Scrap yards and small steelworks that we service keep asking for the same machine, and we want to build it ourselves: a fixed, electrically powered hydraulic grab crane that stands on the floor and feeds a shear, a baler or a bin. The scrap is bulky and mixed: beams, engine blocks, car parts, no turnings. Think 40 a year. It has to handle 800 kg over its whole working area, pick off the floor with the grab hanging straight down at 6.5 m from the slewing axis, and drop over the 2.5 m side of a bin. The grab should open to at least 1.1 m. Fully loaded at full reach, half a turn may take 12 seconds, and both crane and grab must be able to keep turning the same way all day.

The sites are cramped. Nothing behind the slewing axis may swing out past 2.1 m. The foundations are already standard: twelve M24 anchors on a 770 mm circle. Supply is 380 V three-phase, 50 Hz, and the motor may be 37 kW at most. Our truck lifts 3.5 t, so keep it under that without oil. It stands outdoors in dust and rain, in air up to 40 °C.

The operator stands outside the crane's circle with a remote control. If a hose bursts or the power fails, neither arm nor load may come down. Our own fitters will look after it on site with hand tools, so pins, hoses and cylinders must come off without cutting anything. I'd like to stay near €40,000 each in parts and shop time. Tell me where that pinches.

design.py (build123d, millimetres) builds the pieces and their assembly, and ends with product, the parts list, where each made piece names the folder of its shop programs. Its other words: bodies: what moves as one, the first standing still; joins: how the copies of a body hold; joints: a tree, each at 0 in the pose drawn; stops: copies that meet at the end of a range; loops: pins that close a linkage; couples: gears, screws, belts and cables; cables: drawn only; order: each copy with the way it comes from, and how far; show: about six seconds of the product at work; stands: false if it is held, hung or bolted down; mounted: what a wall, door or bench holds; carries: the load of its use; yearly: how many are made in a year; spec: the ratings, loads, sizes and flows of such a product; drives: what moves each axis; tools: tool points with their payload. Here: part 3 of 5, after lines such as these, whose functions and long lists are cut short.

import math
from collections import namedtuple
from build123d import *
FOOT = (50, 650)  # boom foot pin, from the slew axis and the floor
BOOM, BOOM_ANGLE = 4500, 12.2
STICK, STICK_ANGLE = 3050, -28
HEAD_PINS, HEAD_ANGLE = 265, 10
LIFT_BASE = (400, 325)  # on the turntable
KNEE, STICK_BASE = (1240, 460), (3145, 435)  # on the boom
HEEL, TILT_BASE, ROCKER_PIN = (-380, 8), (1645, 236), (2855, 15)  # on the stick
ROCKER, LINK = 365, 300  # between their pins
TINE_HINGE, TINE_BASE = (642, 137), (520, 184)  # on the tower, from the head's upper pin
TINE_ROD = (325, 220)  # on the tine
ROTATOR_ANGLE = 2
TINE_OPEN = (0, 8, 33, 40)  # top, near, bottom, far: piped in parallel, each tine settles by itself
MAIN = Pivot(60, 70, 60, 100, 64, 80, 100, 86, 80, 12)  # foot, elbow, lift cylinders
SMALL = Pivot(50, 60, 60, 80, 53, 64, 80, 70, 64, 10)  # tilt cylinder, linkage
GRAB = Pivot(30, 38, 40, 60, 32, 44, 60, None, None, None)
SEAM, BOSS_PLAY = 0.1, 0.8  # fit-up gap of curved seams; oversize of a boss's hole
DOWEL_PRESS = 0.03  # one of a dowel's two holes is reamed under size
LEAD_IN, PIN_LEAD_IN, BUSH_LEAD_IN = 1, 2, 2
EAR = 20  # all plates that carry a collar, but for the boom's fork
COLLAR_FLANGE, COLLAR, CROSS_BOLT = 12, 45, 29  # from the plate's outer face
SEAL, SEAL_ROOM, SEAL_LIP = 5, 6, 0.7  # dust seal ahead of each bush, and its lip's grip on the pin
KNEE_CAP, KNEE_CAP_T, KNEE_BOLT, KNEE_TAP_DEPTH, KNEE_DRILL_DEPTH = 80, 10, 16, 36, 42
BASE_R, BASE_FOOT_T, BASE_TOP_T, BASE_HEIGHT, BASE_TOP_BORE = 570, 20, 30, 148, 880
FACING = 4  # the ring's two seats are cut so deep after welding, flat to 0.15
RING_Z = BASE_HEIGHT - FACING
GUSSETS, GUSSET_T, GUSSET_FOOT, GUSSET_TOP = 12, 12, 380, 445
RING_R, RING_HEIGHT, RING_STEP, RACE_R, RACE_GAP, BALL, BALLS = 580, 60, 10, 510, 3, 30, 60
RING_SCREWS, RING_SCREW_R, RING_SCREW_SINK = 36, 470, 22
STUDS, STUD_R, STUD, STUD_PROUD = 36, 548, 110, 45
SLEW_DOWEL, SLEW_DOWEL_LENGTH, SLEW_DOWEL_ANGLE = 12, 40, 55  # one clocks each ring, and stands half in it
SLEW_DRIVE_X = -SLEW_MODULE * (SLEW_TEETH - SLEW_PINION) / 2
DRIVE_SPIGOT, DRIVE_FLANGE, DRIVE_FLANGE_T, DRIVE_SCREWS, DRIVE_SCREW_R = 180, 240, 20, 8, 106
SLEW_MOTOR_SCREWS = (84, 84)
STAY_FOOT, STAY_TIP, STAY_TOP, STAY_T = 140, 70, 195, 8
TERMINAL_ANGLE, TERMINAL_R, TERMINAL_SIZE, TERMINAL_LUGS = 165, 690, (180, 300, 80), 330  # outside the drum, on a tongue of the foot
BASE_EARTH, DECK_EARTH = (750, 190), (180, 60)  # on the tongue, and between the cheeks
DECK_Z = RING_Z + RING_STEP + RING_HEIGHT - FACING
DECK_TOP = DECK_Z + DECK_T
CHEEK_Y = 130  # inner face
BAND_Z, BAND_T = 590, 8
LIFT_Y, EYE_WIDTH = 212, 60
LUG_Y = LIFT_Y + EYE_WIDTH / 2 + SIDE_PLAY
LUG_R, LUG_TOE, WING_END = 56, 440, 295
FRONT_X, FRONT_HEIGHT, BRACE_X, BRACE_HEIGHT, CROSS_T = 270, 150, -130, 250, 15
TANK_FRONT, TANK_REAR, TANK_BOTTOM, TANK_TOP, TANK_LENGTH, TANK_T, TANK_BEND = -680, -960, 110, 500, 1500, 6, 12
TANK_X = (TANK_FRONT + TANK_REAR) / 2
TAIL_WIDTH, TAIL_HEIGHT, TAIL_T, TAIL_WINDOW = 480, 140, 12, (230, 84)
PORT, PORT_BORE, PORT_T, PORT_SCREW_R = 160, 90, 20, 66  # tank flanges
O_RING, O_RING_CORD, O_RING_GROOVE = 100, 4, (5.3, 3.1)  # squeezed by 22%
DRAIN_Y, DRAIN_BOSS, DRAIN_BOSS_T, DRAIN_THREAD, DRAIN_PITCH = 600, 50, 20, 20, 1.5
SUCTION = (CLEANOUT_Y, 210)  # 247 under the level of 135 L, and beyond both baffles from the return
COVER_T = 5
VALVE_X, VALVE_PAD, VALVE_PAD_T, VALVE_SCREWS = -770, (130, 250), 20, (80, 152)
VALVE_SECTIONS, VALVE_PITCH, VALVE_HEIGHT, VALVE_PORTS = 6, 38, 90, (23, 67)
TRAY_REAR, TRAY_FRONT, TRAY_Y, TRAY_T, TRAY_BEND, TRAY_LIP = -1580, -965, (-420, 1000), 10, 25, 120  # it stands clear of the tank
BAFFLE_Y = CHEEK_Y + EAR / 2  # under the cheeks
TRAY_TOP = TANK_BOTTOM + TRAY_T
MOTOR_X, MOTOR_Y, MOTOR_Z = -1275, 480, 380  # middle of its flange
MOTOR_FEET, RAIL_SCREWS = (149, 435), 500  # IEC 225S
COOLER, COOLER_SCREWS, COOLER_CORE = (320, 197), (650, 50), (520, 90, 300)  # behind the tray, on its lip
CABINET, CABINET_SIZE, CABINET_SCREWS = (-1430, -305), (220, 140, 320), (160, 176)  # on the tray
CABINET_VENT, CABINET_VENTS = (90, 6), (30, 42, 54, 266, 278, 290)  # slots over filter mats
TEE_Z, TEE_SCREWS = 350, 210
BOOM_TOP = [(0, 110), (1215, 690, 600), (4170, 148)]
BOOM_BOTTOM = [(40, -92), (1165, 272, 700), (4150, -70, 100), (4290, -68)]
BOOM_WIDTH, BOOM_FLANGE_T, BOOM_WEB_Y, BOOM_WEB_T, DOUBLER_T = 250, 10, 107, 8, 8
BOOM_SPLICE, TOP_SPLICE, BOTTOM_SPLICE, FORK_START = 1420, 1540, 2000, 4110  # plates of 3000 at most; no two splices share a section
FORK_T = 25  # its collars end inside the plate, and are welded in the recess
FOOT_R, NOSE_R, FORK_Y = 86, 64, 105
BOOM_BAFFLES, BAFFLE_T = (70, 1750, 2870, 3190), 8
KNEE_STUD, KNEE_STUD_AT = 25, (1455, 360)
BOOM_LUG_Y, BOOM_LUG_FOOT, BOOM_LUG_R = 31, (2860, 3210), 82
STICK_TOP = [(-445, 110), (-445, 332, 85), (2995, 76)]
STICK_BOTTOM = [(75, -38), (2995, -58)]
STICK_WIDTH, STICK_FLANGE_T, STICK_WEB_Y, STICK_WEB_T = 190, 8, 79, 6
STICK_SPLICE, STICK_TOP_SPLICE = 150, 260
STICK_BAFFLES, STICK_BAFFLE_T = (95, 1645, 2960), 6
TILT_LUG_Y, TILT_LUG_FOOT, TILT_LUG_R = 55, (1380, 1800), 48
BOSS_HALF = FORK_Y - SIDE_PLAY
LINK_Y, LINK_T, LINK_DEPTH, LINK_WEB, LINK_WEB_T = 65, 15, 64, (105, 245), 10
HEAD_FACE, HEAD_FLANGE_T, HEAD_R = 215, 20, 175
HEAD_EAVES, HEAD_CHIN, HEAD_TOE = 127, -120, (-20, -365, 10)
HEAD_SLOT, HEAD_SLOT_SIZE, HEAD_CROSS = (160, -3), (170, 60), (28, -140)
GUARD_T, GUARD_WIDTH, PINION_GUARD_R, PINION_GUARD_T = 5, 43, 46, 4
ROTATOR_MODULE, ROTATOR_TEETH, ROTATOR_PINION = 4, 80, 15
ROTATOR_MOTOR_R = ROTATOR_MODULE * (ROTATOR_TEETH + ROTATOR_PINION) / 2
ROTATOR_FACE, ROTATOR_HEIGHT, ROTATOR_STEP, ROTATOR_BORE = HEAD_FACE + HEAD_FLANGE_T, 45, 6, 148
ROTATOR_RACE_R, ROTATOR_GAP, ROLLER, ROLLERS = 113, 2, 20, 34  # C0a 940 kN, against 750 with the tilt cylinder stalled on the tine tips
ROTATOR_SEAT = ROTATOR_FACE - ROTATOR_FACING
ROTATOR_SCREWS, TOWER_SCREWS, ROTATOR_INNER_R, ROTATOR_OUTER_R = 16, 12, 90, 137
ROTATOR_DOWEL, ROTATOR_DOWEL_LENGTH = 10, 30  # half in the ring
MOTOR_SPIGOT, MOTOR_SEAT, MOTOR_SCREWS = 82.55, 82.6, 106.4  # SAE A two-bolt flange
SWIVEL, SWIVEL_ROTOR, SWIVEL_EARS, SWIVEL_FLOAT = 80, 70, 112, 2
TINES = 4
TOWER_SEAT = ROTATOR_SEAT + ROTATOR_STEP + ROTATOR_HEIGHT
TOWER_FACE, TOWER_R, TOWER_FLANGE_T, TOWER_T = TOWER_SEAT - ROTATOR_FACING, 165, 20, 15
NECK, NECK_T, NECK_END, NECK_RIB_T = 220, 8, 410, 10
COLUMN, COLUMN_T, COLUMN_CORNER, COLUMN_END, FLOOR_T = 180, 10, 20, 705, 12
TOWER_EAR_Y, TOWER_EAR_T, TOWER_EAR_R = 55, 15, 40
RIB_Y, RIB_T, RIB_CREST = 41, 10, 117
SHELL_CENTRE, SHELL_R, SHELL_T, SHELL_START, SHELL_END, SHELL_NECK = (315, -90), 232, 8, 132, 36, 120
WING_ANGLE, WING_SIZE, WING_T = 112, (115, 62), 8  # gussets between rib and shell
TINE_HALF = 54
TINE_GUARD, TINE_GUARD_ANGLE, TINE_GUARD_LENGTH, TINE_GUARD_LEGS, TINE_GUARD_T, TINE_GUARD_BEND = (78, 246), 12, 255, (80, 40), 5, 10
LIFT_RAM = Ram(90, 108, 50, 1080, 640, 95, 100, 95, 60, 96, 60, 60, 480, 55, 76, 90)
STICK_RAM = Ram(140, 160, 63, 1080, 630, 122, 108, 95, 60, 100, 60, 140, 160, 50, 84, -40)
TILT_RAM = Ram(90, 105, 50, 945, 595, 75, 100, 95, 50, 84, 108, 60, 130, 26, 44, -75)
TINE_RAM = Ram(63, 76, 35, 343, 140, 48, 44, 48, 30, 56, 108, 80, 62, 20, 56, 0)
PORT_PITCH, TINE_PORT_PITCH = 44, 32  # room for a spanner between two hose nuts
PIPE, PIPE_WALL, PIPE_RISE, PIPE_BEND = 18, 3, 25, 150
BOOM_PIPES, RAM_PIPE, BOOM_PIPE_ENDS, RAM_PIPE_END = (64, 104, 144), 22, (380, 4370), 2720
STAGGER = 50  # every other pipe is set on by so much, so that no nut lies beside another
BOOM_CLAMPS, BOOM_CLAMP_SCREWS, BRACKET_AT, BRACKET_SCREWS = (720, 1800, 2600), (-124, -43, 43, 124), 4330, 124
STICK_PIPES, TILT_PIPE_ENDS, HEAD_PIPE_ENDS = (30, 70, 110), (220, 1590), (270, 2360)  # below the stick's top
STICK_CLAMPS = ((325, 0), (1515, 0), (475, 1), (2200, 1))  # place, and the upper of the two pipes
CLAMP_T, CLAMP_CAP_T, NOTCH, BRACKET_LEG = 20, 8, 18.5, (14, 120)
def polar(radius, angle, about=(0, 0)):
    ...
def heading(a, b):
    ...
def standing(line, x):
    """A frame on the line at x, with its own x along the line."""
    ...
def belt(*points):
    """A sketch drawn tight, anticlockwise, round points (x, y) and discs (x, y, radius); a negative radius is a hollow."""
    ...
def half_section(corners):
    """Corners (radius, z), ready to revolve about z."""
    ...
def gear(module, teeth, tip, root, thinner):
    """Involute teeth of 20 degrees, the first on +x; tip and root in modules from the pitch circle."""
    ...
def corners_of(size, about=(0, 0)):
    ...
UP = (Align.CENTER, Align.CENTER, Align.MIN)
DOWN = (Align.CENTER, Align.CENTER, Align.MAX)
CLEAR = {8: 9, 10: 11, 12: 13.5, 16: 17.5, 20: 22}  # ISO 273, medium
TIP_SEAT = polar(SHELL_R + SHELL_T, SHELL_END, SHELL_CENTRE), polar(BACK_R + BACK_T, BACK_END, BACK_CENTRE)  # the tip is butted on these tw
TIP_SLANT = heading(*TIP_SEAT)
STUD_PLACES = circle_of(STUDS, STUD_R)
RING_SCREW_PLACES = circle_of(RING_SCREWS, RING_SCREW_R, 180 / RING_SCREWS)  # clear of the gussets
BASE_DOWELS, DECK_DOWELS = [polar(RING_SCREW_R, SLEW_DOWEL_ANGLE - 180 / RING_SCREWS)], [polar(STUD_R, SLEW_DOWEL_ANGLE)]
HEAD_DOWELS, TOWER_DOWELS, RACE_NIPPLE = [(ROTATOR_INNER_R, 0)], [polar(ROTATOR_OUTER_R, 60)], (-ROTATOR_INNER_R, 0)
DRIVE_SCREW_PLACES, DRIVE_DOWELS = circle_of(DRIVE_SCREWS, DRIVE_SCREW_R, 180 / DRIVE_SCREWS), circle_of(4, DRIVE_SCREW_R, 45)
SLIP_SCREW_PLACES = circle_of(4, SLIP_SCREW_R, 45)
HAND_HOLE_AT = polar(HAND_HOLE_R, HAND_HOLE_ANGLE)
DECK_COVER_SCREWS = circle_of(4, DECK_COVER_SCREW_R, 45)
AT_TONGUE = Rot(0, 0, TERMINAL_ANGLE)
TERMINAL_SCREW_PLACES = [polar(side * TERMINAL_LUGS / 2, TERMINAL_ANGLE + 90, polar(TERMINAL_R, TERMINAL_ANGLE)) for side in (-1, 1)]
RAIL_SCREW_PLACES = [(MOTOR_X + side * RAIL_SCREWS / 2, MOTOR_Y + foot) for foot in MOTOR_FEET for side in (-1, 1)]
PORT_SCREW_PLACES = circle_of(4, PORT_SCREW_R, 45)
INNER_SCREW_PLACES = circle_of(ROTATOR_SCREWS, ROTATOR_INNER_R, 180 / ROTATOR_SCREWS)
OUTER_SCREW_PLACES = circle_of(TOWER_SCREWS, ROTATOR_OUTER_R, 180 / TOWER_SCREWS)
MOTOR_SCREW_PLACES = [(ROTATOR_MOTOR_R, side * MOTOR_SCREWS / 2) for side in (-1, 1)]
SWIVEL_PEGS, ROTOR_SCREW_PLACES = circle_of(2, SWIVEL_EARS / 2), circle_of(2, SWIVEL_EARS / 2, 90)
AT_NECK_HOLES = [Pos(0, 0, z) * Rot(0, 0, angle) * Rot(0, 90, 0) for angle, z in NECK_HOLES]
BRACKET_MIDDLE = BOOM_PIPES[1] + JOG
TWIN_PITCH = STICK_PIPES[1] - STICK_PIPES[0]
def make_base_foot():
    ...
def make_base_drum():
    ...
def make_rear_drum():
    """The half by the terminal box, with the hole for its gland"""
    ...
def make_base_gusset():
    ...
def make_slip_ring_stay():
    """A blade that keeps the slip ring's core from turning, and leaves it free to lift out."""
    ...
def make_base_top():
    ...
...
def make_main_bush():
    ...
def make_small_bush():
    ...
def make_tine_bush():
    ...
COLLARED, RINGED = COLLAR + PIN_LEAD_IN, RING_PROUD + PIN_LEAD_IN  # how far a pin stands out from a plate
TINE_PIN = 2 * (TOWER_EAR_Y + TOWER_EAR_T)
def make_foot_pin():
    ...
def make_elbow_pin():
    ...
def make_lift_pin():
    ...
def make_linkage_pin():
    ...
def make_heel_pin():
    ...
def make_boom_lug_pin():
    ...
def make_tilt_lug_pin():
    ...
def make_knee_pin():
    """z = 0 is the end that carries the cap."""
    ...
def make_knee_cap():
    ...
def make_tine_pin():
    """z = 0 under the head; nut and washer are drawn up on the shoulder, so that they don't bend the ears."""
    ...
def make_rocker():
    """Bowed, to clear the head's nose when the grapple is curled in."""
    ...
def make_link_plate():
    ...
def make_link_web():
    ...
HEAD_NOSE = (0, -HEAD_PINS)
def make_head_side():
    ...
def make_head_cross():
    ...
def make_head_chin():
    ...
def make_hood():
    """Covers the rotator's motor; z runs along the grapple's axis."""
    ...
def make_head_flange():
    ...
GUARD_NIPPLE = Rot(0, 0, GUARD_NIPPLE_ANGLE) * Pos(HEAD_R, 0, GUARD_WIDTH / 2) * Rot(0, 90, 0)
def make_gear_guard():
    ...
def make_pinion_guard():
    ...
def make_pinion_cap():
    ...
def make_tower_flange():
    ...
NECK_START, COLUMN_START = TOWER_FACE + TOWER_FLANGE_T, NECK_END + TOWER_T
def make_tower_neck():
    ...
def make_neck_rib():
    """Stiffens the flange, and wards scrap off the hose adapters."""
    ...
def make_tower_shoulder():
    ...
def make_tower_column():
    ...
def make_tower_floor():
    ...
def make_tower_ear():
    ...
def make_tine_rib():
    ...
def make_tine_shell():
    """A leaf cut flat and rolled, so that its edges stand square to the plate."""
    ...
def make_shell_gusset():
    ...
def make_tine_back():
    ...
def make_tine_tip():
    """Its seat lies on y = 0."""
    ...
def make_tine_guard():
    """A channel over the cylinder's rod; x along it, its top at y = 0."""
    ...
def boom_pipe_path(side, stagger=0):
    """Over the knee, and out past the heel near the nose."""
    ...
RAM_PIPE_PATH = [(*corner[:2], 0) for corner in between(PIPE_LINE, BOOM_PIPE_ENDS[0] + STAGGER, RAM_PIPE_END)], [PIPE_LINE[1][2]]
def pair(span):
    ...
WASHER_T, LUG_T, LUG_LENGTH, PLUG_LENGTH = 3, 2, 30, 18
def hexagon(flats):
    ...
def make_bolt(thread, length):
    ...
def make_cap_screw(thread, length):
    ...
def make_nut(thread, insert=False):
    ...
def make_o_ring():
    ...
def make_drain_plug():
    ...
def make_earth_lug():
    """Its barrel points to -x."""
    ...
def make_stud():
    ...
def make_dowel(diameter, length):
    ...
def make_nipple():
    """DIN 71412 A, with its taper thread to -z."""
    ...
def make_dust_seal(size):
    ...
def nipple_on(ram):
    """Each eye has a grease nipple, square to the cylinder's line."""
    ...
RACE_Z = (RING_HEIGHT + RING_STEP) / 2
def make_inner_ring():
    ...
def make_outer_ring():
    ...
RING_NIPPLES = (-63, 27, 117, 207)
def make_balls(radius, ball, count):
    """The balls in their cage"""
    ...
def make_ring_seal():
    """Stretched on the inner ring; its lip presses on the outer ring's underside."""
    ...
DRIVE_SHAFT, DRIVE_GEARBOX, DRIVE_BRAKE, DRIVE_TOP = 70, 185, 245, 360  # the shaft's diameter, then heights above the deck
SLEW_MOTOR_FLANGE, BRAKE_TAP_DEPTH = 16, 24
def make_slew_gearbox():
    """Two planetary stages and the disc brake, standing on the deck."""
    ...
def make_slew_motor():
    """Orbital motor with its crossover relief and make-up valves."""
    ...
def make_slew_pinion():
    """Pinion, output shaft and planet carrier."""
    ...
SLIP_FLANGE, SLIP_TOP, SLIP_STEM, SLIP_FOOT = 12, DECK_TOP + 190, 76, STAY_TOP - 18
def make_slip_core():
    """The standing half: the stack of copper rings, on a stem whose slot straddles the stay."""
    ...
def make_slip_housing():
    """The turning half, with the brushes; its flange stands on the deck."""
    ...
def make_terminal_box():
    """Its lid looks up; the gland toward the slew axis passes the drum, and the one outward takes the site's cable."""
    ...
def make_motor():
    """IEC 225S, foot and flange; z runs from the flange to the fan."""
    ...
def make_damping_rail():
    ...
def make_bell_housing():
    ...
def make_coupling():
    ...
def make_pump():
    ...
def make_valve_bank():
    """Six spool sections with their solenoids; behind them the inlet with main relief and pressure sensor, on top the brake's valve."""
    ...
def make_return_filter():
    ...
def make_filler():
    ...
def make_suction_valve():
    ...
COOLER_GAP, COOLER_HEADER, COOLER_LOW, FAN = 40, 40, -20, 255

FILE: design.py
COOLER_BACK, COOLER_MIDDLE, HEADER_X = -COOLER_GAP - COOLER_CORE[1], COOLER_LOW + COOLER_CORE[2] / 2, (COOLER_CORE[0] + COOLER_HEADER) / 2
FAN_PLUG = (HEADER_X + COOLER_HEADER / 2 + 24, COOLER_BACK + 20, COOLER_MIDDLE)


def make_cooler():
    """A two-pass core with two fans behind it; its feet lie on y = 0. With the tank it sheds 15 kW at 37 K over the air."""
    length, depth, height = COOLER_CORE
    behind = (Align.CENTER, Align.MAX, Align.CENTER)
    with BuildPart() as cooler:
        with Locations((0, -COOLER_GAP, COOLER_MIDDLE)):
            Box(length, depth, height - 10, align=behind)
            with GridLocations(2 * HEADER_X, 0, 2, 1):
                Box(COOLER_HEADER, depth, height, align=behind)
        with GridLocations(2 * HEADER_X, 0, 2, 1):
            Box(COOLER_HEADER, COOLER_GAP + 10, COOLER_SCREWS[1] + 30, align=behind)
        with GridLocations(COOLER_SCREWS[0] - 20, 0, 2, 1):
            Box(50, COVER_T, COOLER_SCREWS[1] + 30, align=behind)
        with Locations(*[Pos(x, COOLER_BACK, COOLER_MIDDLE) * Rot(90, 0, 0) for x in pair(length / 2)]):
            Cylinder(FAN / 2, 45, align=UP)
            Cylinder(50, 70, align=UP)
        with Locations(FAN_PLUG):
            Box(24, 24, 24, align=(Align.MAX, Align.CENTER, Align.CENTER))
        with Locations(*[Pos(x, 0, z) * Rot(90, 0, 0) for x, z in corners_of(COOLER_SCREWS)]):
            Cylinder(CLEAR[8] / 2, COVER_T, align=UP, mode=Mode.SUBTRACT)
    return cooler.part


SOCKET, SOCKET_LENGTH, SOCKET_Z = 36, 15, 280  # keyed plugs: supply and stop circuit, valves, fans and sensors
SOCKETS = [Pos(-CABINET_SIZE[0] / 2, y, SOCKET_Z) * Rot(0, -90, 0) for y in (44, 0, -44)]


def make_cabinet():
    """Holds the controls only; the motor's gear stands on the floor, outside the grapple's circle."""
    width, depth, height = CABINET_SIZE
    with BuildPart() as cabinet:
        Box(CABINET_SCREWS[0] + 26, CABINET_SCREWS[1] + 26, COVER_T, align=UP)
        Box(width, depth, height, align=UP)
        with Locations((0, 2, COVER_T + 2)):
            Box(width - 4, depth, height - COVER_T - 4, align=UP, mode=Mode.SUBTRACT)
        with Locations(*[(width / 2, 0, z) for z in CABINET_VENTS]):
            Box(10, *CABINET_VENT, mode=Mode.SUBTRACT)
        with Locations(*SOCKETS):
            Cylinder(SOCKET / 2, SOCKET_LENGTH, align=UP)
        with Locations(*corners_of(CABINET_SCREWS)):
            Hole(CLEAR[8] / 2)
    return cabinet.part


def make_cabinet_door():
    width, depth, height = CABINET_SIZE
    with BuildPart() as door:
        with Locations((0, depth / 2, 3 * COVER_T)):
            Box(width, 4, height - 3 * COVER_T, align=(Align.CENTER, Align.MIN, Align.MIN))
        with Locations(Pos(20 - width / 2, depth / 2 + 4, height / 2) * Rot(-90, 0, 0)):
            Cylinder(12, 3, align=UP)  # lock
    return door.part


def make_stop_button():
    with BuildPart() as button:
        revolve(half_section([(0, 0), (14, 0), (14, 16), (20, 16), (20, 28, 8), (0, 28)]), Axis.Z)
    return button.part


# Place on the cabinet's back wall (x, z), then width, height and depth.
MODULES = {"breaker": (-85, 130, 36, 90, 75), "supply": (-30, 130, 60, 125, 115), "relay": (18, 130, 23, 100, 110), "controller": (70, 130, 66, 150, 100)}
MODULE_STEP = 0.6


def make_module(name):
    """A unit on the cabinet's back wall, with a row of terminals above and below."""
    width, height, depth = MODULES[name][2:]
    with BuildPart() as module:
        Box(width, height, MODULE_STEP * depth, align=UP)
        Box(width, MODULE_STEP * height, depth, align=UP)
    return module.part


def make_tee_block():
    with BuildPart() as block:
        Box(TEE_SCREWS + 24, 30, COVER_T, align=UP)
        with Locations((0, 10, 0)):
            Box(TEE_SCREWS - 30, 60, 50, align=UP)
        with GridLocations(TEE_SCREWS, 0, 2, 1):
            Hole(CLEAR[8] / 2)
    return block.part


ROTATOR_RACE_Z, ROTATOR_TAP_DEPTH = (ROTATOR_HEIGHT + ROTATOR_STEP) / 2, 30


def roller_race():
    with BuildSketch(Plane.XZ) as groove:
        with Locations((ROTATOR_RACE_R, ROTATOR_RACE_Z)):
            Rectangle(ROLLER + 0.4, ROLLER + 0.4, rotation=45)
    return groove.sketch


def make_rotator_rollers():
    """Crossed rollers with their spacers"""
    with BuildPart() as rollers:
        revolve(half_section([(ROTATOR_RACE_R + x, z) for x, z in ((-1, -1), (1, -1), (1, 1), (-1, 1))]), Axis.Z)
        with Locations(*[Rot(0, 0, 360 * k / ROLLERS) * Pos(ROTATOR_RACE_R, 0) * Rot(0, 45 * (-1) ** k, 0) for k in range(ROLLERS)]):
            Cylinder(ROLLER / 2, ROLLER - 1)
    return rollers.part


def make_rotator_inner_ring():
    with BuildPart() as ring:
        Cylinder(ROTATOR_RACE_R - ROTATOR_GAP, ROTATOR_HEIGHT, align=UP)
        Hole(ROTATOR_BORE / 2)
        chamfer(ring.edges().group_by(Axis.Z)[0], LEAD_IN / 2)
        revolve(roller_race(), Axis.Z, mode=Mode.SUBTRACT)
        with Locations(*INNER_SCREW_PLACES):
            Cylinder(12 / 2, ROTATOR_TAP_DEPTH, align=UP, mode=Mode.SUBTRACT)
        with Locations(*HEAD_DOWELS):
            Cylinder((ROTATOR_DOWEL - DOWEL_PRESS) / 2, ROTATOR_DOWEL_LENGTH / 2, align=UP, mode=Mode.SUBTRACT)
        with Locations(RACE_NIPPLE):  # the grease way
            Cylinder(2.5, ROTATOR_RACE_Z + 4, align=UP, mode=Mode.SUBTRACT)
            with Locations(Pos(0, 0, ROTATOR_RACE_Z) * Rot(0, -90, 0)):
                Cylinder(2, ROTATOR_RACE_R - ROTATOR_INNER_R, align=UP, mode=Mode.SUBTRACT)
    return ring.part

def make_rotator_gear_ring():
    with BuildPart() as ring:
        extrude(Plane.XY.offset(ROTATOR_STEP) * gear(ROTATOR_MODULE, ROTATOR_TEETH, 0.85, 1.25, 0.3), ROTATOR_HEIGHT)
        Hole(ROTATOR_RACE_R + ROTATOR_GAP)
        chamfer(ring.faces().sort_by(Axis.Z)[-1].inner_wires()[0].edges(), LEAD_IN / 2)
        revolve(roller_race(), Axis.Z, mode=Mode.SUBTRACT)
        with Locations(*[(x, y, ROTATOR_STEP + ROTATOR_HEIGHT) for x, y in OUTER_SCREW_PLACES]):
            Cylinder(12 / 2, ROTATOR_TAP_DEPTH, align=DOWN, mode=Mode.SUBTRACT)
        with Locations(*[(x, y, ROTATOR_STEP + ROTATOR_HEIGHT) for x, y in TOWER_DOWELS]):
            Cylinder(ROTATOR_DOWEL / 2, ROTATOR_DOWEL_LENGTH / 2, align=DOWN, mode=Mode.SUBTRACT)
    return ring.part


ORBITAL, ORBITAL_LENGTH, ORBITAL_FLANGE, ORBITAL_SHAFT = 86, 150, 16, 32


def make_rotator_motor():
    """z = 0 on the back of the head's flange."""
    with BuildPart() as motor:
        extrude(belt((0, -MOTOR_SCREWS / 2, 13), (0, 0, ORBITAL / 2 + 2), (0, MOTOR_SCREWS / 2, 13), (0, 0, ORBITAL / 2 + 2)), -ORBITAL_FLANGE)
        Cylinder(ORBITAL / 2, ORBITAL_LENGTH, align=DOWN)
        Cylinder(MOTOR_SPIGOT / 2, 8, align=UP)
        with Locations((-ORBITAL / 2 - 6, 0, HEAD_SLOT[0] - HEAD_FACE)):
            Box(36, 60, PORT_PITCH + 28)  # crossover relief block
        revolve(half_section([(0, 8), (ORBITAL_SHAFT / 2 + 0.1, 8), (ORBITAL_SHAFT / 2 + 0.1, -89.9), (28.1, -89.9), (28.1, -120.1), (0, -120.1)]), Axis.Z, mode=Mode.SUBTRACT)
        with GridLocations(0, MOTOR_SCREWS, 1, 2):
            Hole(CLEAR[12] / 2)
    return motor.part


def make_rotator_pinion():
    start = HEAD_FLANGE_T + ROTATOR_STEP
    with BuildPart() as pinion:
        extrude(Plane.XY.offset(start) * gear(ROTATOR_MODULE, ROTATOR_PINION, 1, 1.25, 0.3), GUARD_WIDTH - ROTATOR_STEP - 2)
        revolve(half_section([(0, start), (ORBITAL_SHAFT / 2, start), (ORBITAL_SHAFT / 2, -90), (28, -90), (28, -120), (0, -120)]), Axis.Z)
    return pinion.part


SWIVEL_REAR, SWIVEL_EAR, SWIVEL_STEM, DISTRIBUTOR_END = 100, 14, 45, 400
SWIVEL_PORTS = [HEAD_SLOT[0] + z for z in pair(PORT_PITCH)]
OUTLET_SEAT, OUTLET_THREAD, OUTLET_PITCH, OUTLET_DEPTH, ADAPTER = 33, 16, 1.5, 18, 105


def swivel_ears(places):
    return belt((*places[0], 12), (0, 0, SWIVEL / 2 + 2), (*places[1], 12), (0, 0, SWIVEL / 2 + 2))


def make_swivel_housing():
    """It floats on the stem, clear of the flange; two pegs in the slots of its ears keep it from turning."""
    ears = ROTATOR_FACE + SWIVEL_FLOAT
    with BuildPart() as housing:
        revolve(half_section([(0, SWIVEL_REAR), (SWIVEL / 2, SWIVEL_REAR), (SWIVEL / 2, ears), (0, ears)]), Axis.Z)
        extrude(Plane.XY.offset(ears) * swivel_ears(SWIVEL_PEGS), SWIVEL_EAR)
        with Locations((0, 0, SWIVEL_REAR + 10)):
            Cylinder(SWIVEL_STEM / 2 + 0.1, TOWER_FACE, align=UP, mode=Mode.SUBTRACT)
            Cylinder(SWIVEL_STEM / 2 + 6.1, 10.2, align=UP, mode=Mode.SUBTRACT)
        with BuildSketch(Plane.XY.offset(ears)):
            with Locations(*SWIVEL_PEGS):
                SlotCenterToCenter(2 * SWIVEL_FLOAT, ROTATOR_DOWEL + 1)
        extrude(amount=SWIVEL_EAR, mode=Mode.SUBTRACT)
    return housing.part


def make_swivel_rotor():
    """The stem with its two oil grooves, and the block that shares the oil out to the four cylinders."""
    stem, rear = SWIVEL_STEM / 2, SWIVEL_REAR + 10.1
    grooves = [corner for z in SWIVEL_PORTS for corner in ((stem, z - 7), (stem - 5, z - 7), (stem - 5, z + 7), (stem, z + 7))]
    with BuildPart() as rotor:
        revolve(half_section([(0, rear), (stem + 6, rear), (stem + 6, rear + 10), (stem, rear + 10), *grooves, (stem, TOWER_FACE), (SWIVEL_ROTOR / 2, TOWER_FACE), (SWIVEL_ROTOR / 2, DISTRIBUTOR_END), (0, DISTRIBUTOR_END)]), Axis.Z)
        extrude(Plane.XY.offset(TOWER_FACE) * swivel_ears(ROTOR_SCREW_PLACES), -12)
        with Locations(*[(x, y, TOWER_FACE) for x, y in ROTOR_SCREW_PLACES]):
            Hole(CLEAR[8] / 2)
        with Locations(*[hole * Pos(0, 0, OUTLET_SEAT) for hole in AT_NECK_HOLES]):
            Cylinder(10, 5, align=UP, mode=Mode.SUBTRACT)
            Cylinder(OUTLET_THREAD / 2, OUTLET_DEPTH, align=DOWN, mode=Mode.SUBTRACT)
    return rotor.part


def make_port_adapter():
    """Brings an outlet of the distributor out through the tower's neck, which steadies it, to where a spanner reaches it."""
    with BuildPart() as adapter:
        Cylinder(9, ADAPTER, align=UP)
        Cylinder(OUTLET_THREAD / 2, OUTLET_THREAD, align=DOWN)
        extrude(Plane.XY.offset(NECK / 2 - OUTLET_SEAT + 4) * hexagon(19), 20)
        Hole(7 / 2)
    return adapter.part


# ================================================================ Where the links stand
def side_view(origin, angle=0):
    """A link's frame: x along it, y up, z across the machine toward the near side."""
    return Plane((origin[0], 0, origin[1]), x_dir=(math.cos(math.radians(angle)), 0, math.sin(math.radians(angle))), z_dir=(0, -1, 0)).location


def point(frame, *place):
    return tuple((frame * Pos(*place)).position)


def way(frame, *direction):
    return tuple(round(v, 6) for v in Vector(point(frame, *direction)) - frame.position)


def pin_of(frame, place):
    return point(frame, *place)[::2]


def ram_frames(frame, base, eye):
    """The frames of a cylinder's barrel and rod between two pins."""
    return [frame * Pos(*pin) * Rot(0, 0, heading(base, eye)) for pin in (base, eye)]


SIDE = side_view((0, 0))
AT_BOOM = side_view(FOOT, BOOM_ANGLE)
ELBOW = pin_of(AT_BOOM, (BOOM, 0))
AT_STICK = side_view(ELBOW, STICK_ANGLE)
TIP, ROCKER_FOOT = pin_of(AT_STICK, (STICK, 0)), pin_of(AT_STICK, ROCKER_PIN)
HEAD_PIN = polar(HEAD_PINS, HEAD_ANGLE + 90, TIP)
AT_HEAD = side_view(HEAD_PIN, HEAD_ANGLE)
ROCKER_SPAN = math.dist(ROCKER_FOOT, HEAD_PIN)
ROCKER_ANGLE = heading(ROCKER_FOOT, HEAD_PIN) + math.degrees(math.acos((ROCKER**2 + ROCKER_SPAN**2 - LINK**2) / (2 * ROCKER * ROCKER_SPAN)))
TILT_PIN = polar(ROCKER, ROCKER_ANGLE, ROCKER_FOOT)
AT_ROCKER, AT_LINK = side_view(ROCKER_FOOT, ROCKER_ANGLE), side_view(TILT_PIN, heading(TILT_PIN, HEAD_PIN))
AT_GRAB = AT_HEAD * Plane.YZ.location  # z along the grapple's axis, x up
AT_TOWER = AT_GRAB * Rot(0, 0, ROTATOR_ANGLE)
AT_EARS = [AT_HEAD * Rot(ROTATOR_ANGLE + 360 * k / TINES, 0, 0) for k in range(TINES)]
AT_TINES = [ears * Pos(*TINE_HINGE) * Rot(0, 0, angle) for ears, angle in zip(AT_EARS, TINE_OPEN)]
FLIP = Rot(180, 0, 0)
LIFT_RAMS = [[place * Pos(0, 0, side * LIFT_Y) * Rot(90 - side * 90, 0, 0) for place in ram_frames(SIDE, LIFT_BASE, pin_of(AT_BOOM, KNEE))] for side in (1, -1)]
STICK_RAM_AT = ram_frames(SIDE, pin_of(AT_BOOM, STICK_BASE), pin_of(AT_STICK, HEEL))
TILT_RAM_AT = ram_frames(SIDE, pin_of(AT_STICK, TILT_BASE), TILT_PIN)
TINE_RAMS = [ram_frames(ears, TINE_BASE, polar(math.hypot(*TINE_ROD), heading((0, 0), TINE_ROD) + angle, TINE_HINGE)) for ears, angle in zip(AT_EARS, TINE_OPEN)]
AT_MOTOR = Plane((MOTOR_X, MOTOR_Y, MOTOR_Z), x_dir=(1, 0, 0), z_dir=(0, 1, 0)).location * Rot(0, 0, 180)
AT_DRIVE, AT_VALVES = Pos(SLEW_DRIVE_X, 0, DECK_TOP), Pos(VALVE_X, 0, TANK_TOP + VALVE_PAD_T)
AT_CABINET, AT_COOLER = Pos(*CABINET, TRAY_TOP) * Rot(0, 0, 180), Pos(TRAY_REAR, *COOLER) * Rot(0, 0, -90)
AT_TERMINALS = AT_TONGUE * Pos(TERMINAL_R, 0, BASE_FOOT_T)
AT_ROTATOR_MOTOR = AT_GRAB * Pos(ROTATOR_MOTOR_R, 0, HEAD_FACE)
AT_PORTS = [*(Pos(TANK_X, y, TANK_TOP) for y in TOP_PORTS), Pos(TANK_REAR, *SUCTION) * Rot(0, -90, 0)]
AT_FITTINGS = [port * Pos(0, 0, PORT_T) for port in AT_PORTS]
AT_DRAIN, AT_DECK_COVER = Pos(TANK_X, DRAIN_Y, TANK_BOTTOM) * FLIP, Pos(*HAND_HOLE_AT, DECK_TOP)
AT_EARTHS = [AT_TONGUE * Pos(*BASE_EARTH, BASE_FOOT_T), Pos(*DECK_EARTH, DECK_TOP)]
AT_ADAPTERS = [AT_TOWER * hole * Pos(0, 0, OUTLET_SEAT) for hole in AT_NECK_HOLES]
ACROSS = Plane.YZ.location  # a plate across the turntable, thick toward +x
AT_TEE = Pos(FRONT_X, 0, TEE_Z) * ACROSS * Rot(0, 180, 0)
AT_MODULES = {name: AT_CABINET * Pos(x, 2 - CABINET_SIZE[1] / 2, z) * Rot(-90, 0, 0) for name, (x, z, *_) in MODULES.items()}
AT_STOP = AT_CABINET * Pos(0, CABINET_SIZE[1] / 2 + 4, CABINET_SIZE[2] - 60) * Rot(-90, 0, 0)


def sides(frame, inner, thickness):
    """Two like plates, near and far, with their inner faces that far from the middle."""
    return [frame * Pos(0, 0, z) for z in (inner, -inner - thickness)]


def outward(frame, place, face, turn=0):
    """Near and far frames on a pin's axis, that far from the middle, with z pointing outward."""
    return [frame * Pos(*place, side * face) * Rot(0, 0, turn) * Rot(90 - side * 90, 0, 0) for side in (1, -1)]


def across(frame, x, span):
    """A baffle's place in a link, against its top plate."""
    return frame * Pos(x, span[1]) * Rot(0, 90, 0)


def lying(frame, line, x):
    """A flat plate's place, on the left of the line from x on."""
    return frame * standing(line, x) * Rot(-90, 0, 0)


def backing(frame, line, x, thickness):
    """A backing strip's place, on the inner face of the splice at x."""
    return frame * standing(line, x) * Pos(0, thickness) * Rot(-math.copysign(90, thickness), 0, 0)


def on_stick_side(x, below, side):
    """A frame on the stick's near or far web: z out of the web, x along the pipes."""
    return AT_STICK * standing(STICK_TOP, x) * Pos(0, -below, side * (STICK_WEB_Y + STICK_WEB_T)) * Rot(90 - side * 90, 0, 0)


# Saddles: x across the pipes, y up, z along the pipes.
BOOM_SADDLES = [AT_BOOM * standing(BOOM_TOP, x) * Rot(0, 90, 0) for x in BOOM_CLAMPS]
BRACKETS = [AT_BOOM * standing(BOOM_TOP, BRACKET_AT) * Pos(0, 0, side * BRACKET_MIDDLE) * Rot(0, -side * 90, 0) * Pos(0, 0, -CLAMP_T / 2) for side in (1, -1)]
TWIN_SADDLES = [on_stick_side(x, STICK_PIPES[upper] + TWIN_PITCH / 2, side) * Plane.YZ.location for side in (1, -1) for x, upper in STICK_CLAMPS]
ON_PIPES = Pos(0, PIPE_RISE + PIPE / 2, CLAMP_T / 2) * Rot(-90, 0, 0)
BOOM_PIPES_AT = {side: [AT_BOOM * Pos(0, 0, side * y) for y in BOOM_PIPES] for side in (1, -1)}
RAM_PIPES_AT = [AT_BOOM * Pos(0, 0, side * RAM_PIPE) for side in (1, -1)]
TILT_PIPES_AT = [on_stick_side(TILT_PIPE_ENDS[0], STICK_PIPES[0], side) * Pos(0, 0, PIPE_RISE) * Rot(0, 90, 0) for side in (1, -1)]
HEAD_PIPES_AT = [on_stick_side(HEAD_PIPE_ENDS[0] + k * STAGGER, below, side) * Pos(0, 0, PIPE_RISE) * Rot(0, 90, 0) for side in (1, -1) for k, below in enumerate(STICK_PIPES[1:])]


def bent_ends(frame, path):
    corners = path[0]
    return [frame * Pos(*end) * Rot(0, 0, heading(before, end)) * Rot(0, 90, 0) * Rot(0, 0, 90) for end, before in (corners[:2], corners[:-3:-1])]


def straight_ends(frame, ends):
    return [frame * Rot(0, 0, 90) * FLIP, frame * Pos(0, 0, ends[1] - ends[0]) * Rot(0, 0, 90)]


PIPE_ENDS = [*(bent_ends(frame, boom_pipe_path(side, k % 2 * STAGGER)) for side in (1, -1) for k, frame in enumerate(BOOM_PIPES_AT[side])), *(bent_ends(frame, RAM_PIPE_PATH) for frame in RAM_PIPES_AT),
             *(straight_ends(frame, TILT_PIPE_ENDS) for frame in TILT_PIPES_AT), *(straight_ends(frame, HEAD_PIPE_ENDS) for frame in HEAD_PIPES_AT)]

# Collars and rings; the turn sets the way of the cross bolt.
FOOT_COLLARS = outward(SIDE, FOOT, CHEEK_Y + EAR, 20)
LIFT_COLLARS = outward(SIDE, LIFT_BASE, LUG_Y + EAR)
ELBOW_ENDS = outward(AT_BOOM, (BOOM, 0), FORK_Y + FORK_T)
BOOM_LUG_ENDS = outward(AT_BOOM, STICK_BASE, BOOM_LUG_Y + EAR, 145)
TILT_LUG_ENDS = outward(AT_STICK, TILT_BASE, TILT_LUG_Y + EAR)
HEEL_COLLARS = outward(AT_STICK, HEEL, STICK_SKIN, 30)
ROCKER_COLLARS = [place for x in (0, ROCKER) for place in outward(AT_ROCKER, (x, 0), FORK_Y + EAR, -70)]
HEAD_COLLARS = [place for pin in ((0, 0), HEAD_NOSE) for place in outward(AT_HEAD, pin, FORK_Y + EAR, -10)]
AT_KNEE = AT_BOOM * Pos(*KNEE) * Rot(0, 0, -50)  # its cross holes lie square to the cylinders' push, where the pin is not bent
KNEE_COLLARS, KNEE_ENDS = outward(AT_KNEE, (0, 0), BOOM_SKIN), outward(AT_KNEE, (0, 0), LUG_Y)
MAIN_LOCKS = [*FOOT_COLLARS, *LIFT_COLLARS, *KNEE_COLLARS, ELBOW_ENDS[1], BOOM_LUG_ENDS[1], *HEEL_COLLARS]
SMALL_LOCKS = [TILT_LUG_ENDS[1], *ROCKER_COLLARS, *HEAD_COLLARS]
PIN_IN = Pos(0, 0, COLLARED) * FLIP


def cross_bolt(collar, size, side):
    return collar * Pos(side * size.flats / 2, 0, CROSS_BOLT) * Rot(0, side * 90, 0)


# Bushed bosses; the turn sets the way of the grease nipple.
FOOT_BOSS, ELBOW_BOSS = AT_BOOM * Rot(0, 0, 180), AT_STICK * Rot(0, 0, -90)
LINKAGE_BOSSES = [AT_STICK * Pos(*ROCKER_PIN) * Rot(0, 0, -90), AT_STICK * Pos(STICK, 0), AT_LINK * Pos(LINK, 0) * Rot(0, 0, 90)]
LINK_EYES = [AT_LINK * Pos(0, 0, side * (BOSS_HALF - EYE_HALF)) * Rot(0, 0, 90) for side in (1, -1)]
TINE_HUBS = [tine * Rot(0, 0, -15) for tine in AT_TINES]  # greased from inside the open grapple
MAIN_MOUTHS = [mouth for boss, half in ((FOOT_BOSS, FOOT_HALF), (ELBOW_BOSS, BOSS_HALF)) for mouth in outward(boss, (0, 0), half)]
SMALL_MOUTHS = [mouth for boss in LINKAGE_BOSSES for mouth in outward(boss, (0, 0), BOSS_HALF)]
EYE_MOUTHS = [mouth for eye in LINK_EYES for mouth in outward(eye, (0, 0), EYE_HALF)]
TINE_MOUTHS = [mouth for hub in TINE_HUBS for mouth in outward(hub, (0, 0), TINE_HALF)]
NIPPLES = [*(boss * Pos(size.tube / 2, 0) * Rot(0, 90, 0) for size, bosses in ((MAIN, [FOOT_BOSS, ELBOW_BOSS]), (SMALL, LINKAGE_BOSSES + LINK_EYES), (GRAB, TINE_HUBS)) for boss in bosses),
           *(Rot(0, 0, angle) * Pos(RING_R, 0, RING_Z + RACE_Z) * Rot(0, 90, 0) for angle in RING_NIPPLES),
           AT_GRAB * Pos(*RACE_NIPPLE, HEAD_FACE) * FLIP, AT_GRAB * Pos(0, 0, ROTATOR_FACE) * GUARD_NIPPLE]
EYE_NIPPLES = [eye * nipple_on(ram) for ram, rams in ((LIFT_RAM, LIFT_RAMS), (STICK_RAM, [STICK_RAM_AT]), (TILT_RAM, [TILT_RAM_AT]), (TINE_RAM, TINE_RAMS)) for eyes in rams for eye in eyes]
PIN_HEADS = (1, -1, -1, 1)  # the side of each tine on which its pins have their heads
TINE_PINS = [place * Rot(90 - side * 90, 0, 0) * Pos(0, 0, TINE_PIN / 2) for ears, tine, side in zip(AT_EARS, AT_TINES, PIN_HEADS) for place in (ears * Pos(*TINE_HINGE), ears * Pos(*TINE_BASE), tine * Pos(*TINE_ROD))]
SHELL_GUSSETS = [Pos(*polar(SHELL_R + SHELL_T, WING_ANGLE, SHELL_CENTRE), side * (RIB_Y + RIB_T)) * Rot(0, 0, WING_ANGLE - 90) * Rot(0, -side * 90, 0) * Pos(0, 0, -WING_T / 2) for side in (1, -1)]
CHIN_FOOT, CHIN_ANGLE = (HEAD_FACE - SEAM, HEAD_CHIN + 8), -136


def bush_in(mouth, size):
    return mouth * Pos(0, 0, -SEAL_ROOM - size.bush_length / 2)


def seal_in(mouth):
    return mouth * Pos(0, 0, -SEAL_ROOM)


def spread(frame, places, z=0):
    return [frame * Pos(x, y, z) for x, y in places]


def copies(piece, places):
    return [place * piece for place in places]


HERE = Location()

if __name__ == "__main__":
    assembly = Compound(children=[
        HERE * make_base_foot(),  # Base foot-1
        Pos(0, 0, BASE_FOOT_T) * AT_TONGUE * Rot(0, 0, 90) * make_base_drum(),  # Base drum-1
        Pos(0, 0, BASE_FOOT_T) * AT_TONGUE * Rot(0, 0, -90) * make_rear_drum(),  # Rear drum-1
        *copies(make_base_gusset(), [AT_TONGUE * Rot(0, 0, 360 * (k + 0.5) / GUSSETS - 90) * Pos(0, GUSSET_T / 2, BASE_FOOT_T) * SIDE for k in range(GUSSETS)]),  # Base gusset
        Pos(0, STAY_T / 2, BASE_FOOT_T) * SIDE * make_slip_ring_stay(),  # Slip ring stay-1
        Pos(0, 0, BASE_HEIGHT - BASE_TOP_T) * make_base_top(),  # Base top-1
        Pos(0, 0, RING_Z) * make_inner_ring(),  # Slew inner ring-1
        Pos(0, 0, RING_Z) * make_outer_ring(),  # Slew outer ring-1
        Pos(0, 0, RING_Z + RACE_Z) * make_balls(RACE_R, BALL, BALLS),  # Slew balls-1
        Pos(0, 0, RING_Z) * make_ring_seal(),  # Slew seal-1
        *copies(make_cap_screw(20, 65), spread(HERE, RING_SCREW_PLACES, RING_Z + RING_HEIGHT - RING_SCREW_SINK)),  # Ring screw
        *copies(make_dowel(SLEW_DOWEL, SLEW_DOWEL_LENGTH), spread(HERE, BASE_DOWELS, RING_Z - SLEW_DOWEL_LENGTH / 2) + spread(HERE, DECK_DOWELS, DECK_Z + FACING - SLEW_DOWEL_LENGTH / 2)
                + spread(AT_DRIVE, DRIVE_DOWELS, -SLEW_DOWEL_LENGTH / 2)),  # Slew dowel
        *copies(make_stud(), spread(HERE, STUD_PLACES, DECK_TOP + STUD_PROUD)),  # Deck stud
        *copies(make_nut(20), spread(HERE, STUD_PLACES, DECK_TOP)),  # Deck nut
        HERE * make_slip_core(),  # Slip ring core-1
        HERE * make_slip_housing(),  # Slip ring housing-1
        AT_TERMINALS * make_terminal_box(),  # Terminal box-1
        *copies(make_cap_screw(8, 25), spread(HERE, TERMINAL_SCREW_PLACES, BASE_FOOT_T + 10)),  # Base screw
        *copies(make_cap_screw(8, 25), spread(HERE, SLIP_SCREW_PLACES, DECK_TOP + SLIP_FLANGE)),  # Slip ring screw
        *copies(make_earth_lug(), AT_EARTHS),  # Earth lug
        *copies(make_bolt(8, 16), [lug * Pos(0, 0, LUG_T) for lug in AT_EARTHS]),  # Earth bolt

        Pos(0, 0, DECK_Z) * make_deck(),  # Deck-1
        AT_DECK_COVER * make_deck_cover(),  # Deck cover-1
        *copies(make_cheek(), sides(SIDE, CHEEK_Y, EAR)),  # Cheek
        *copies(make_cheek_band(), sides(SIDE, CHEEK_Y + EAR, BAND_T)),  # Cheek band
        *copies(make_lift_lug(), sides(SIDE, LUG_Y, EAR)),  # Lift lug
        Pos(FRONT_X, 0, DECK_TOP) * ACROSS * make_front_plate(),  # Front plate-1
        *copies(make_front_wing(), [Pos(FRONT_X, side * (WING_END + CHEEK_Y + EAR) / 2, DECK_TOP) * ACROSS for side in (-1, 1)]),  # Front wing
        Pos(BRACE_X, 0, DECK_TOP) * ACROSS * make_brace(),  # Brace-1
        Pos(CHEEK_REAR - TAIL_T, 0, TANK_TOP) * ACROSS * make_tail_plate(),  # Tail plate-1
        SIDE * make_tank_hood(),  # Tank hood-1
        SIDE * make_tank_pan(),  # Tank pan-1
        *copies(make_tank_end(), sides(SIDE * Pos(TANK_X, (TANK_TOP + TANK_BOTTOM) / 2), TANK_LENGTH / 2 - 2 * TANK_T, TANK_T)),  # Tank end
        *copies(make_tank_baffle(), sides(SIDE * Pos(TANK_X, (TANK_TOP + TANK_BOTTOM) / 2), BAFFLE_Y - TANK_T / 2, TANK_T)),  # Tank baffle
        *copies(make_tank_flange(), AT_PORTS),  # Tank flange
        AT_DRAIN * make_drain_boss(),  # Drain boss-1
        AT_DRAIN * Pos(0, 0, DRAIN_BOSS_T) * make_drain_plug(),  # Drain plug-1
        Pos(VALVE_X, 0, TANK_TOP) * make_valve_pad(),  # Valve pad-1
        SIDE * make_motor_tray(),  # Motor tray-1
        *copies(make_tray_rib(), sides(SIDE, CHEEK_Y, EAR)),  # Tray rib
        *copies(make_main_collar(), [*FOOT_COLLARS, *LIFT_COLLARS, ELBOW_ENDS[1]]),  # Main collar
        *copies(make_lift_boss(), outward(SIDE, LIFT_BASE, CHEEK_Y + EAR)),  # Lift boss

        AT_DRIVE * make_slew_gearbox(),  # Slew gearbox-1
        AT_DRIVE * make_slew_motor(),  # Slew motor-1
        AT_DRIVE * Rot(0, 0, 180) * make_slew_pinion(),  # Slew pinion-1
        *copies(make_cap_screw(12, 45), spread(AT_DRIVE, DRIVE_SCREW_PLACES, DRIVE_FLANGE_T)),  # Drive screw
        *copies(make_cap_screw(12, 35), spread(AT_DRIVE, corners_of(SLEW_MOTOR_SCREWS), DRIVE_BRAKE + SLEW_MOTOR_FLANGE)),  # Slew motor screw
        AT_MOTOR * make_motor(),  # Electric motor-1
        AT_MOTOR * make_bell_housing(),  # Bell housing-1
        AT_MOTOR * make_coupling(),  # Coupling-1
        AT_MOTOR * make_pump(),  # Pump-1
        *copies(make_damping_rail(), [Pos(MOTOR_X, MOTOR_Y + foot, TRAY_TOP) for foot in MOTOR_FEET]),  # Damping rail
        *copies(make_bolt(16, 45), spread(HERE, RAIL_SCREW_PLACES, TRAY_TOP + 10)),  # Rail bolt
        *copies(make_nut(16, True), [place * FLIP for place in spread(HERE, RAIL_SCREW_PLACES, TANK_BOTTOM)]),  # Rail nut
        AT_VALVES * make_valve_bank(),  # Valve bank-1
        *copies(make_cap_screw(8, 100), spread(AT_VALVES, corners_of(VALVE_SCREWS), VALVE_HEIGHT)),  # Valve screw
        *copies(make_o_ring(), [fitting * Pos(0, 0, -O_RING_GROOVE[1] / 2) for fitting in AT_FITTINGS]),  # Flange seal
        AT_FITTINGS[0] * make_tank_cover(),  # Tank cover-1
        AT_FITTINGS[1] * make_return_filter(),  # Return filter-1
        AT_FITTINGS[2] * make_filler(),  # Filler-1
        AT_FITTINGS[3] * make_suction_valve(),  # Suction valve-1
        *copies(make_bolt(8, 16), [place for fitting in AT_FITTINGS for place in spread(fitting, PORT_SCREW_PLACES, COVER_T)] + spread(AT_DECK_COVER, DECK_COVER_SCREWS, COVER_T)),  # Flange bolt
        AT_COOLER * make_cooler(),  # Oil cooler-1
        AT_TEE * make_tee_block(),  # Tee block-1
        AT_CABINET * make_cabinet(),  # Cabinet-1
        AT_CABINET * make_cabinet_door(),  # Cabinet door-1
        AT_STOP * make_stop_button(),  # Stop button-1
        AT_MODULES["breaker"] * make_module("breaker"),  # Breaker-1
        AT_MODULES["relay"] * make_module("relay"),  # Stop relay-1
        AT_MODULES["supply"] * make_module("supply"),  # Power supply-1
        AT_MODULES["controller"] * make_module("controller"),  # Valve controller-1
        *copies(make_bolt(8, 16), [*spread(AT_COOLER * Rot(90, 0, 0), corners_of(COOLER_SCREWS), COVER_T), *spread(AT_CABINET, corners_of(CABINET_SCREWS), COVER_T), *spread(AT_TEE, [(x, 0) for x in pair(TEE_SCREWS)], COVER_T)]),  # Mounting bolt

        *copies(make_boom_leg_side(), sides(AT_BOOM, BOOM_WEB_Y, BOOM_WEB_T)),  # Boom leg side

        *copies(make_boom_side(), sides(AT_BOOM, BOOM_WEB_Y, BOOM_WEB_T)),  # Boom side
        *copies(make_boom_fork(), sides(AT_BOOM, FORK_Y, FORK_T)),  # Boom fork
        AT_BOOM * make_knee_top(),  # Knee top-1
        AT_BOOM * make_boom_top(),  # Boom top-1
        AT_BOOM * make_knee_bottom(),  # Knee bottom-1
        AT_BOOM * make_boom_bottom(),  # Boom bottom-1
        *copies(make_boom_backing(), [backing(AT_BOOM, BOOM_TOP, TOP_SPLICE, -BOOM_FLANGE_T), backing(AT_BOOM, BOOM_BOTTOM, BOTTOM_SPLICE, BOOM_FLANGE_T)]),  # Boom backing
        across(AT_BOOM, BOOM_BAFFLES[0], BOOM_SPANS[0]) * make_foot_baffle(),  # Foot baffle-1
        across(AT_BOOM, BOOM_BAFFLES[1], BOOM_SPANS[1]) * make_knee_baffle(),  # Knee baffle-1
        across(AT_BOOM, BOOM_BAFFLES[2], BOOM_SPANS[2]) * make_anchor_baffle(),  # Anchor baffle-1
        across(AT_BOOM, BOOM_BAFFLES[3], BOOM_SPANS[3]) * make_lug_baffle(),  # Lug baffle-1
        AT_BOOM * make_nose_baffle(),  # Nose baffle-1
        *copies(make_foot_doubler(), sides(AT_BOOM, BOOM_WEB_Y + BOOM_WEB_T, DOUBLER_T) + sides(AT_BOOM, BOOM_WEB_Y - DOUBLER_T, DOUBLER_T)),  # Foot doubler
        *copies(make_knee_stud(), outward(AT_BOOM, KNEE_STUD_AT, BOOM_SKIN)),  # Knee stud
        *copies(make_knee_doubler(), sides(AT_BOOM, BOOM_WEB_Y + BOOM_WEB_T, DOUBLER_T)),  # Knee doubler
        *copies(make_nose_doubler(), sides(AT_BOOM, BOOM_WEB_Y + BOOM_WEB_T, DOUBLER_T)),  # Nose doubler
        *copies(make_boom_lug(), sides(AT_BOOM, BOOM_LUG_Y, EAR)),  # Boom lug
        FOOT_BOSS * make_foot_boss(),  # Foot boss-1
        AT_KNEE * make_knee_boss(),  # Knee boss-1
        ELBOW_ENDS[0] * make_main_ring(),  # Main ring-1

        *copies(make_heel_side(), sides(AT_STICK, STICK_WEB_Y, STICK_WEB_T)),  # Heel side
        *copies(make_stick_side(), sides(AT_STICK, STICK_WEB_Y, STICK_WEB_T)),  # Stick side
        AT_STICK * make_heel_top(),  # Heel top-1
        AT_STICK * make_stick_top(),  # Stick top-1
        backing(AT_STICK, STICK_TOP, STICK_TOP_SPLICE, -STICK_FLANGE_T) * make_stick_backing(),  # Stick backing-1
        lying(AT_STICK, STICK_BOTTOM, STICK_BOTTOM[0][0]) * make_stick_bottom(),  # Stick bottom-1
        across(AT_STICK, STICK_BAFFLES[0], STICK_SPANS[0]) * make_root_baffle(),  # Root baffle-1
        across(AT_STICK, STICK_BAFFLES[1], STICK_SPANS[1]) * make_middle_baffle(),  # Middle baffle-1
        across(AT_STICK, STICK_BAFFLES[2], STICK_SPANS[2]) * make_tip_baffle(),  # Tip baffle-1
        *copies(make_elbow_doubler(), sides(AT_STICK, STICK_WEB_Y + STICK_WEB_T, DOUBLER_T)),  # Elbow doubler
        *copies(make_tip_doubler(), sides(AT_STICK, STICK_WEB_Y + STICK_WEB_T, DOUBLER_T)),  # Tip doubler
        *copies(make_tilt_lug(), sides(AT_STICK, TILT_LUG_Y, EAR)),  # Tilt lug
        ELBOW_BOSS * make_elbow_boss(),  # Elbow boss-1
        BOOM_LUG_ENDS[0] * make_heavy_ring(),  # Heavy ring-1
        *copies(make_heavy_collar(), [BOOM_LUG_ENDS[1], *HEEL_COLLARS]),  # Heavy collar
        *copies(make_linkage_boss(), LINKAGE_BOSSES),  # Linkage boss
        TILT_LUG_ENDS[0] * make_small_ring(),  # Small ring-1
        *copies(make_small_collar(), SMALL_LOCKS),  # Small collar

        *copies(make_rocker(), sides(AT_ROCKER, FORK_Y, EAR)),  # Rocker
        *copies(make_link_plate(), sides(AT_LINK, LINK_Y, LINK_T)),  # Link plate
        AT_LINK * Pos(LINK_WEB[0], LINK_DEPTH / 2 - 2 * LINK_WEB_T) * Rot(-90, 0, 0) * make_link_web(),  # Link web-1
        *copies(make_link_eye(), LINK_EYES),  # Link eye
        *copies(make_head_side(), sides(AT_HEAD, FORK_Y, EAR)),  # Head side
        *copies(make_head_cross(), outward(AT_HEAD, HEAD_CROSS, FORK_Y + EAR)),  # Head cross
        AT_HEAD * Pos(*CHIN_FOOT) * Rot(0, 0, CHIN_ANGLE) * Rot(90, 0, 0) * make_head_chin(),  # Head chin-1
        AT_GRAB * make_hood(),  # Hood-1
        AT_GRAB * Pos(0, 0, HEAD_FACE) * make_head_flange(),  # Head flange-1
        AT_GRAB * Pos(0, 0, ROTATOR_FACE) * make_gear_guard(),  # Gear guard-1
        AT_GRAB * Pos(ROTATOR_MOTOR_R, 0, ROTATOR_FACE) * make_pinion_guard(),  # Pinion guard-1
        AT_GRAB * Pos(ROTATOR_MOTOR_R, 0, ROTATOR_FACE + GUARD_WIDTH) * make_pinion_cap(),  # Pinion cap-1
        AT_GRAB * Pos(0, 0, ROTATOR_SEAT) * make_rotator_inner_ring(),  # Rotator inner ring-1
        AT_TOWER * Pos(0, 0, ROTATOR_SEAT) * make_rotator_gear_ring(),  # Rotator gear ring-1
        AT_GRAB * Pos(0, 0, ROTATOR_SEAT + ROTATOR_RACE_Z) * make_rotator_rollers(),  # Rotator rollers-1
        AT_ROTATOR_MOTOR * make_rotator_motor(),  # Rotator motor-1
        AT_ROTATOR_MOTOR * Rot(0, 0, -ROTATOR_ANGLE * ROTATOR_TEETH / ROTATOR_PINION) * make_rotator_pinion(),  # Rotator pinion-1
        AT_GRAB * make_swivel_housing(),  # Swivel housing-1
        AT_TOWER * make_swivel_rotor(),  # Swivel rotor-1
        *copies(make_port_adapter(), AT_ADAPTERS),  # Port adapter
        *copies(make_cap_screw(12, 45), [place * FLIP for place in spread(AT_GRAB, INNER_SCREW_PLACES, HEAD_FACE)]),  # Rotator screw
        *copies(make_dowel(ROTATOR_DOWEL, ROTATOR_DOWEL_LENGTH), spread(AT_TOWER, TOWER_DOWELS, TOWER_SEAT - ROTATOR_DOWEL_LENGTH / 2) + spread(AT_GRAB, HEAD_DOWELS, ROTATOR_SEAT - ROTATOR_DOWEL_LENGTH / 2)),  # Rotator dowel
        *copies(make_dowel(ROTATOR_DOWEL, ROTATOR_DOWEL_LENGTH), spread(AT_GRAB, SWIVEL_PEGS, ROTATOR_FACE - ROTATOR_DOWEL_LENGTH / 2)),  # Swivel peg
        *copies(make_cap_screw(12, 45), spread(AT_TOWER, OUTER_SCREW_PLACES, NECK_START)),  # Tower screw
        *copies(make_cap_screw(12, 35), [place * FLIP for place in spread(AT_GRAB, MOTOR_SCREW_PLACES, HEAD_FACE - ORBITAL_FLANGE)]),  # Motor screw
        *copies(make_cap_screw(8, 25), [place * FLIP for place in spread(AT_TOWER, ROTOR_SCREW_PLACES, TOWER_FACE - 12)]),  # Rotor screw

        AT_TOWER * Pos(0, 0, TOWER_FACE) * make_tower_flange(),  # Tower flange-1
        AT_TOWER * Pos(0, 0, NECK_START) * make_tower_neck(),  # Tower neck-1
        *copies(make_neck_rib(), [ears * Pos(0, 0, -NECK_RIB_T / 2) for ears in AT_EARS]),  # Neck rib
        AT_TOWER * Pos(0, 0, NECK_END) * make_tower_shoulder(),  # Tower shoulder-1
        AT_TOWER * Pos(0, 0, COLUMN_START) * make_tower_column(),  # Tower column-1
        AT_TOWER * Pos(0, 0, COLUMN_END) * make_tower_floor(),  # Tower floor-1
        *copies(make_tower_ear(), [place for ears in AT_EARS for place in sides(ears, TOWER_EAR_Y, TOWER_EAR_T)]),  # Tower ear
        *copies(make_tine_rib(), [place for tine in AT_TINES for place in sides(tine, RIB_Y, RIB_T)]),  # Tine rib
        *copies(make_tine_shell(), AT_TINES),  # Tine shell
        *copies(make_shell_gusset(), [tine * place for tine in AT_TINES for place in SHELL_GUSSETS]),  # Shell gusset
        *copies(make_tine_back(), AT_TINES),  # Tine back
        *copies(make_tine_tip(), [tine * Pos(*TIP_SEAT[0]) * Rot(0, 0, TIP_SLANT) * Pos(0, -SEAM) for tine in AT_TINES]),  # Tine tip
        *copies(make_tine_guard(), [tine * Pos(*TINE_GUARD) * Rot(0, 0, TINE_GUARD_ANGLE) for tine in AT_TINES]),  # Tine guard
        *copies(make_tine_hub(), TINE_HUBS),  # Tine hub
        *copies(make_tine_boss(), [place for tine in AT_TINES for place in outward(tine, TINE_ROD, RIB_Y + RIB_T)]),  # Tine boss

        *copies(make_main_bush(), [bush_in(mouth, MAIN) for mouth in MAIN_MOUTHS]),  # Main bush
        *copies(make_small_bush(), [*(bush_in(mouth, SMALL) for mouth in SMALL_MOUTHS), *LINK_EYES]),  # Small bush
        *copies(make_tine_bush(), [bush_in(mouth, GRAB) for mouth in TINE_MOUTHS]),  # Tine bush
        *copies(make_dust_seal(MAIN), map(seal_in, MAIN_MOUTHS)),  # Main seal
        *copies(make_dust_seal(SMALL), map(seal_in, SMALL_MOUTHS + EYE_MOUTHS)),  # Small seal
        *copies(make_dust_seal(GRAB), map(seal_in, TINE_MOUTHS)),  # Tine seal
        *copies(make_nipple(), NIPPLES),  # Grease nipple
        *copies(make_nipple(), EYE_NIPPLES),  # Eye nipple
        FOOT_COLLARS[0] * PIN_IN * make_foot_pin(),  # Foot pin-1
        *copies(make_lift_pin(), [collar * PIN_IN for collar in LIFT_COLLARS]),  # Lift pin
        ELBOW_ENDS[1] * PIN_IN * make_elbow_pin(),  # Elbow pin-1
        BOOM_LUG_ENDS[1] * PIN_IN * make_boom_lug_pin(),  # Boom lug pin-1
        HEEL_COLLARS[0] * PIN_IN * make_heel_pin(),  # Heel pin-1
        TILT_LUG_ENDS[1] * PIN_IN * make_tilt_lug_pin(),  # Tilt lug pin-1
        *copies(make_linkage_pin(), [collar * PIN_IN for collar in (ROCKER_COLLARS + HEAD_COLLARS)[::2]]),  # Linkage pin
        *copies(make_bolt(12, 100), [cross_bolt(collar, MAIN, 1) for collar in MAIN_LOCKS]),  # Main cross bolt
        *copies(make_nut(12, True), [cross_bolt(collar, MAIN, -1) for collar in MAIN_LOCKS]),  # Main lock nut
        *copies(make_bolt(10, 80), [cross_bolt(collar, SMALL, 1) for collar in SMALL_LOCKS]),  # Small cross bolt
        *copies(make_nut(10, True), [cross_bolt(collar, SMALL, -1) for collar in SMALL_LOCKS]),  # Small lock nut
        *copies(make_knee_pin(), [end * FLIP for end in KNEE_ENDS]),  # Knee pin
        *copies(make_knee_cap(), KNEE_ENDS),  # Knee cap
        *copies(make_bolt(16, 40), [end * Pos(0, 0, KNEE_CAP_T) for end in KNEE_ENDS]),  # Knee bolt
        *copies(make_tine_pin(), TINE_PINS),  # Tine pin
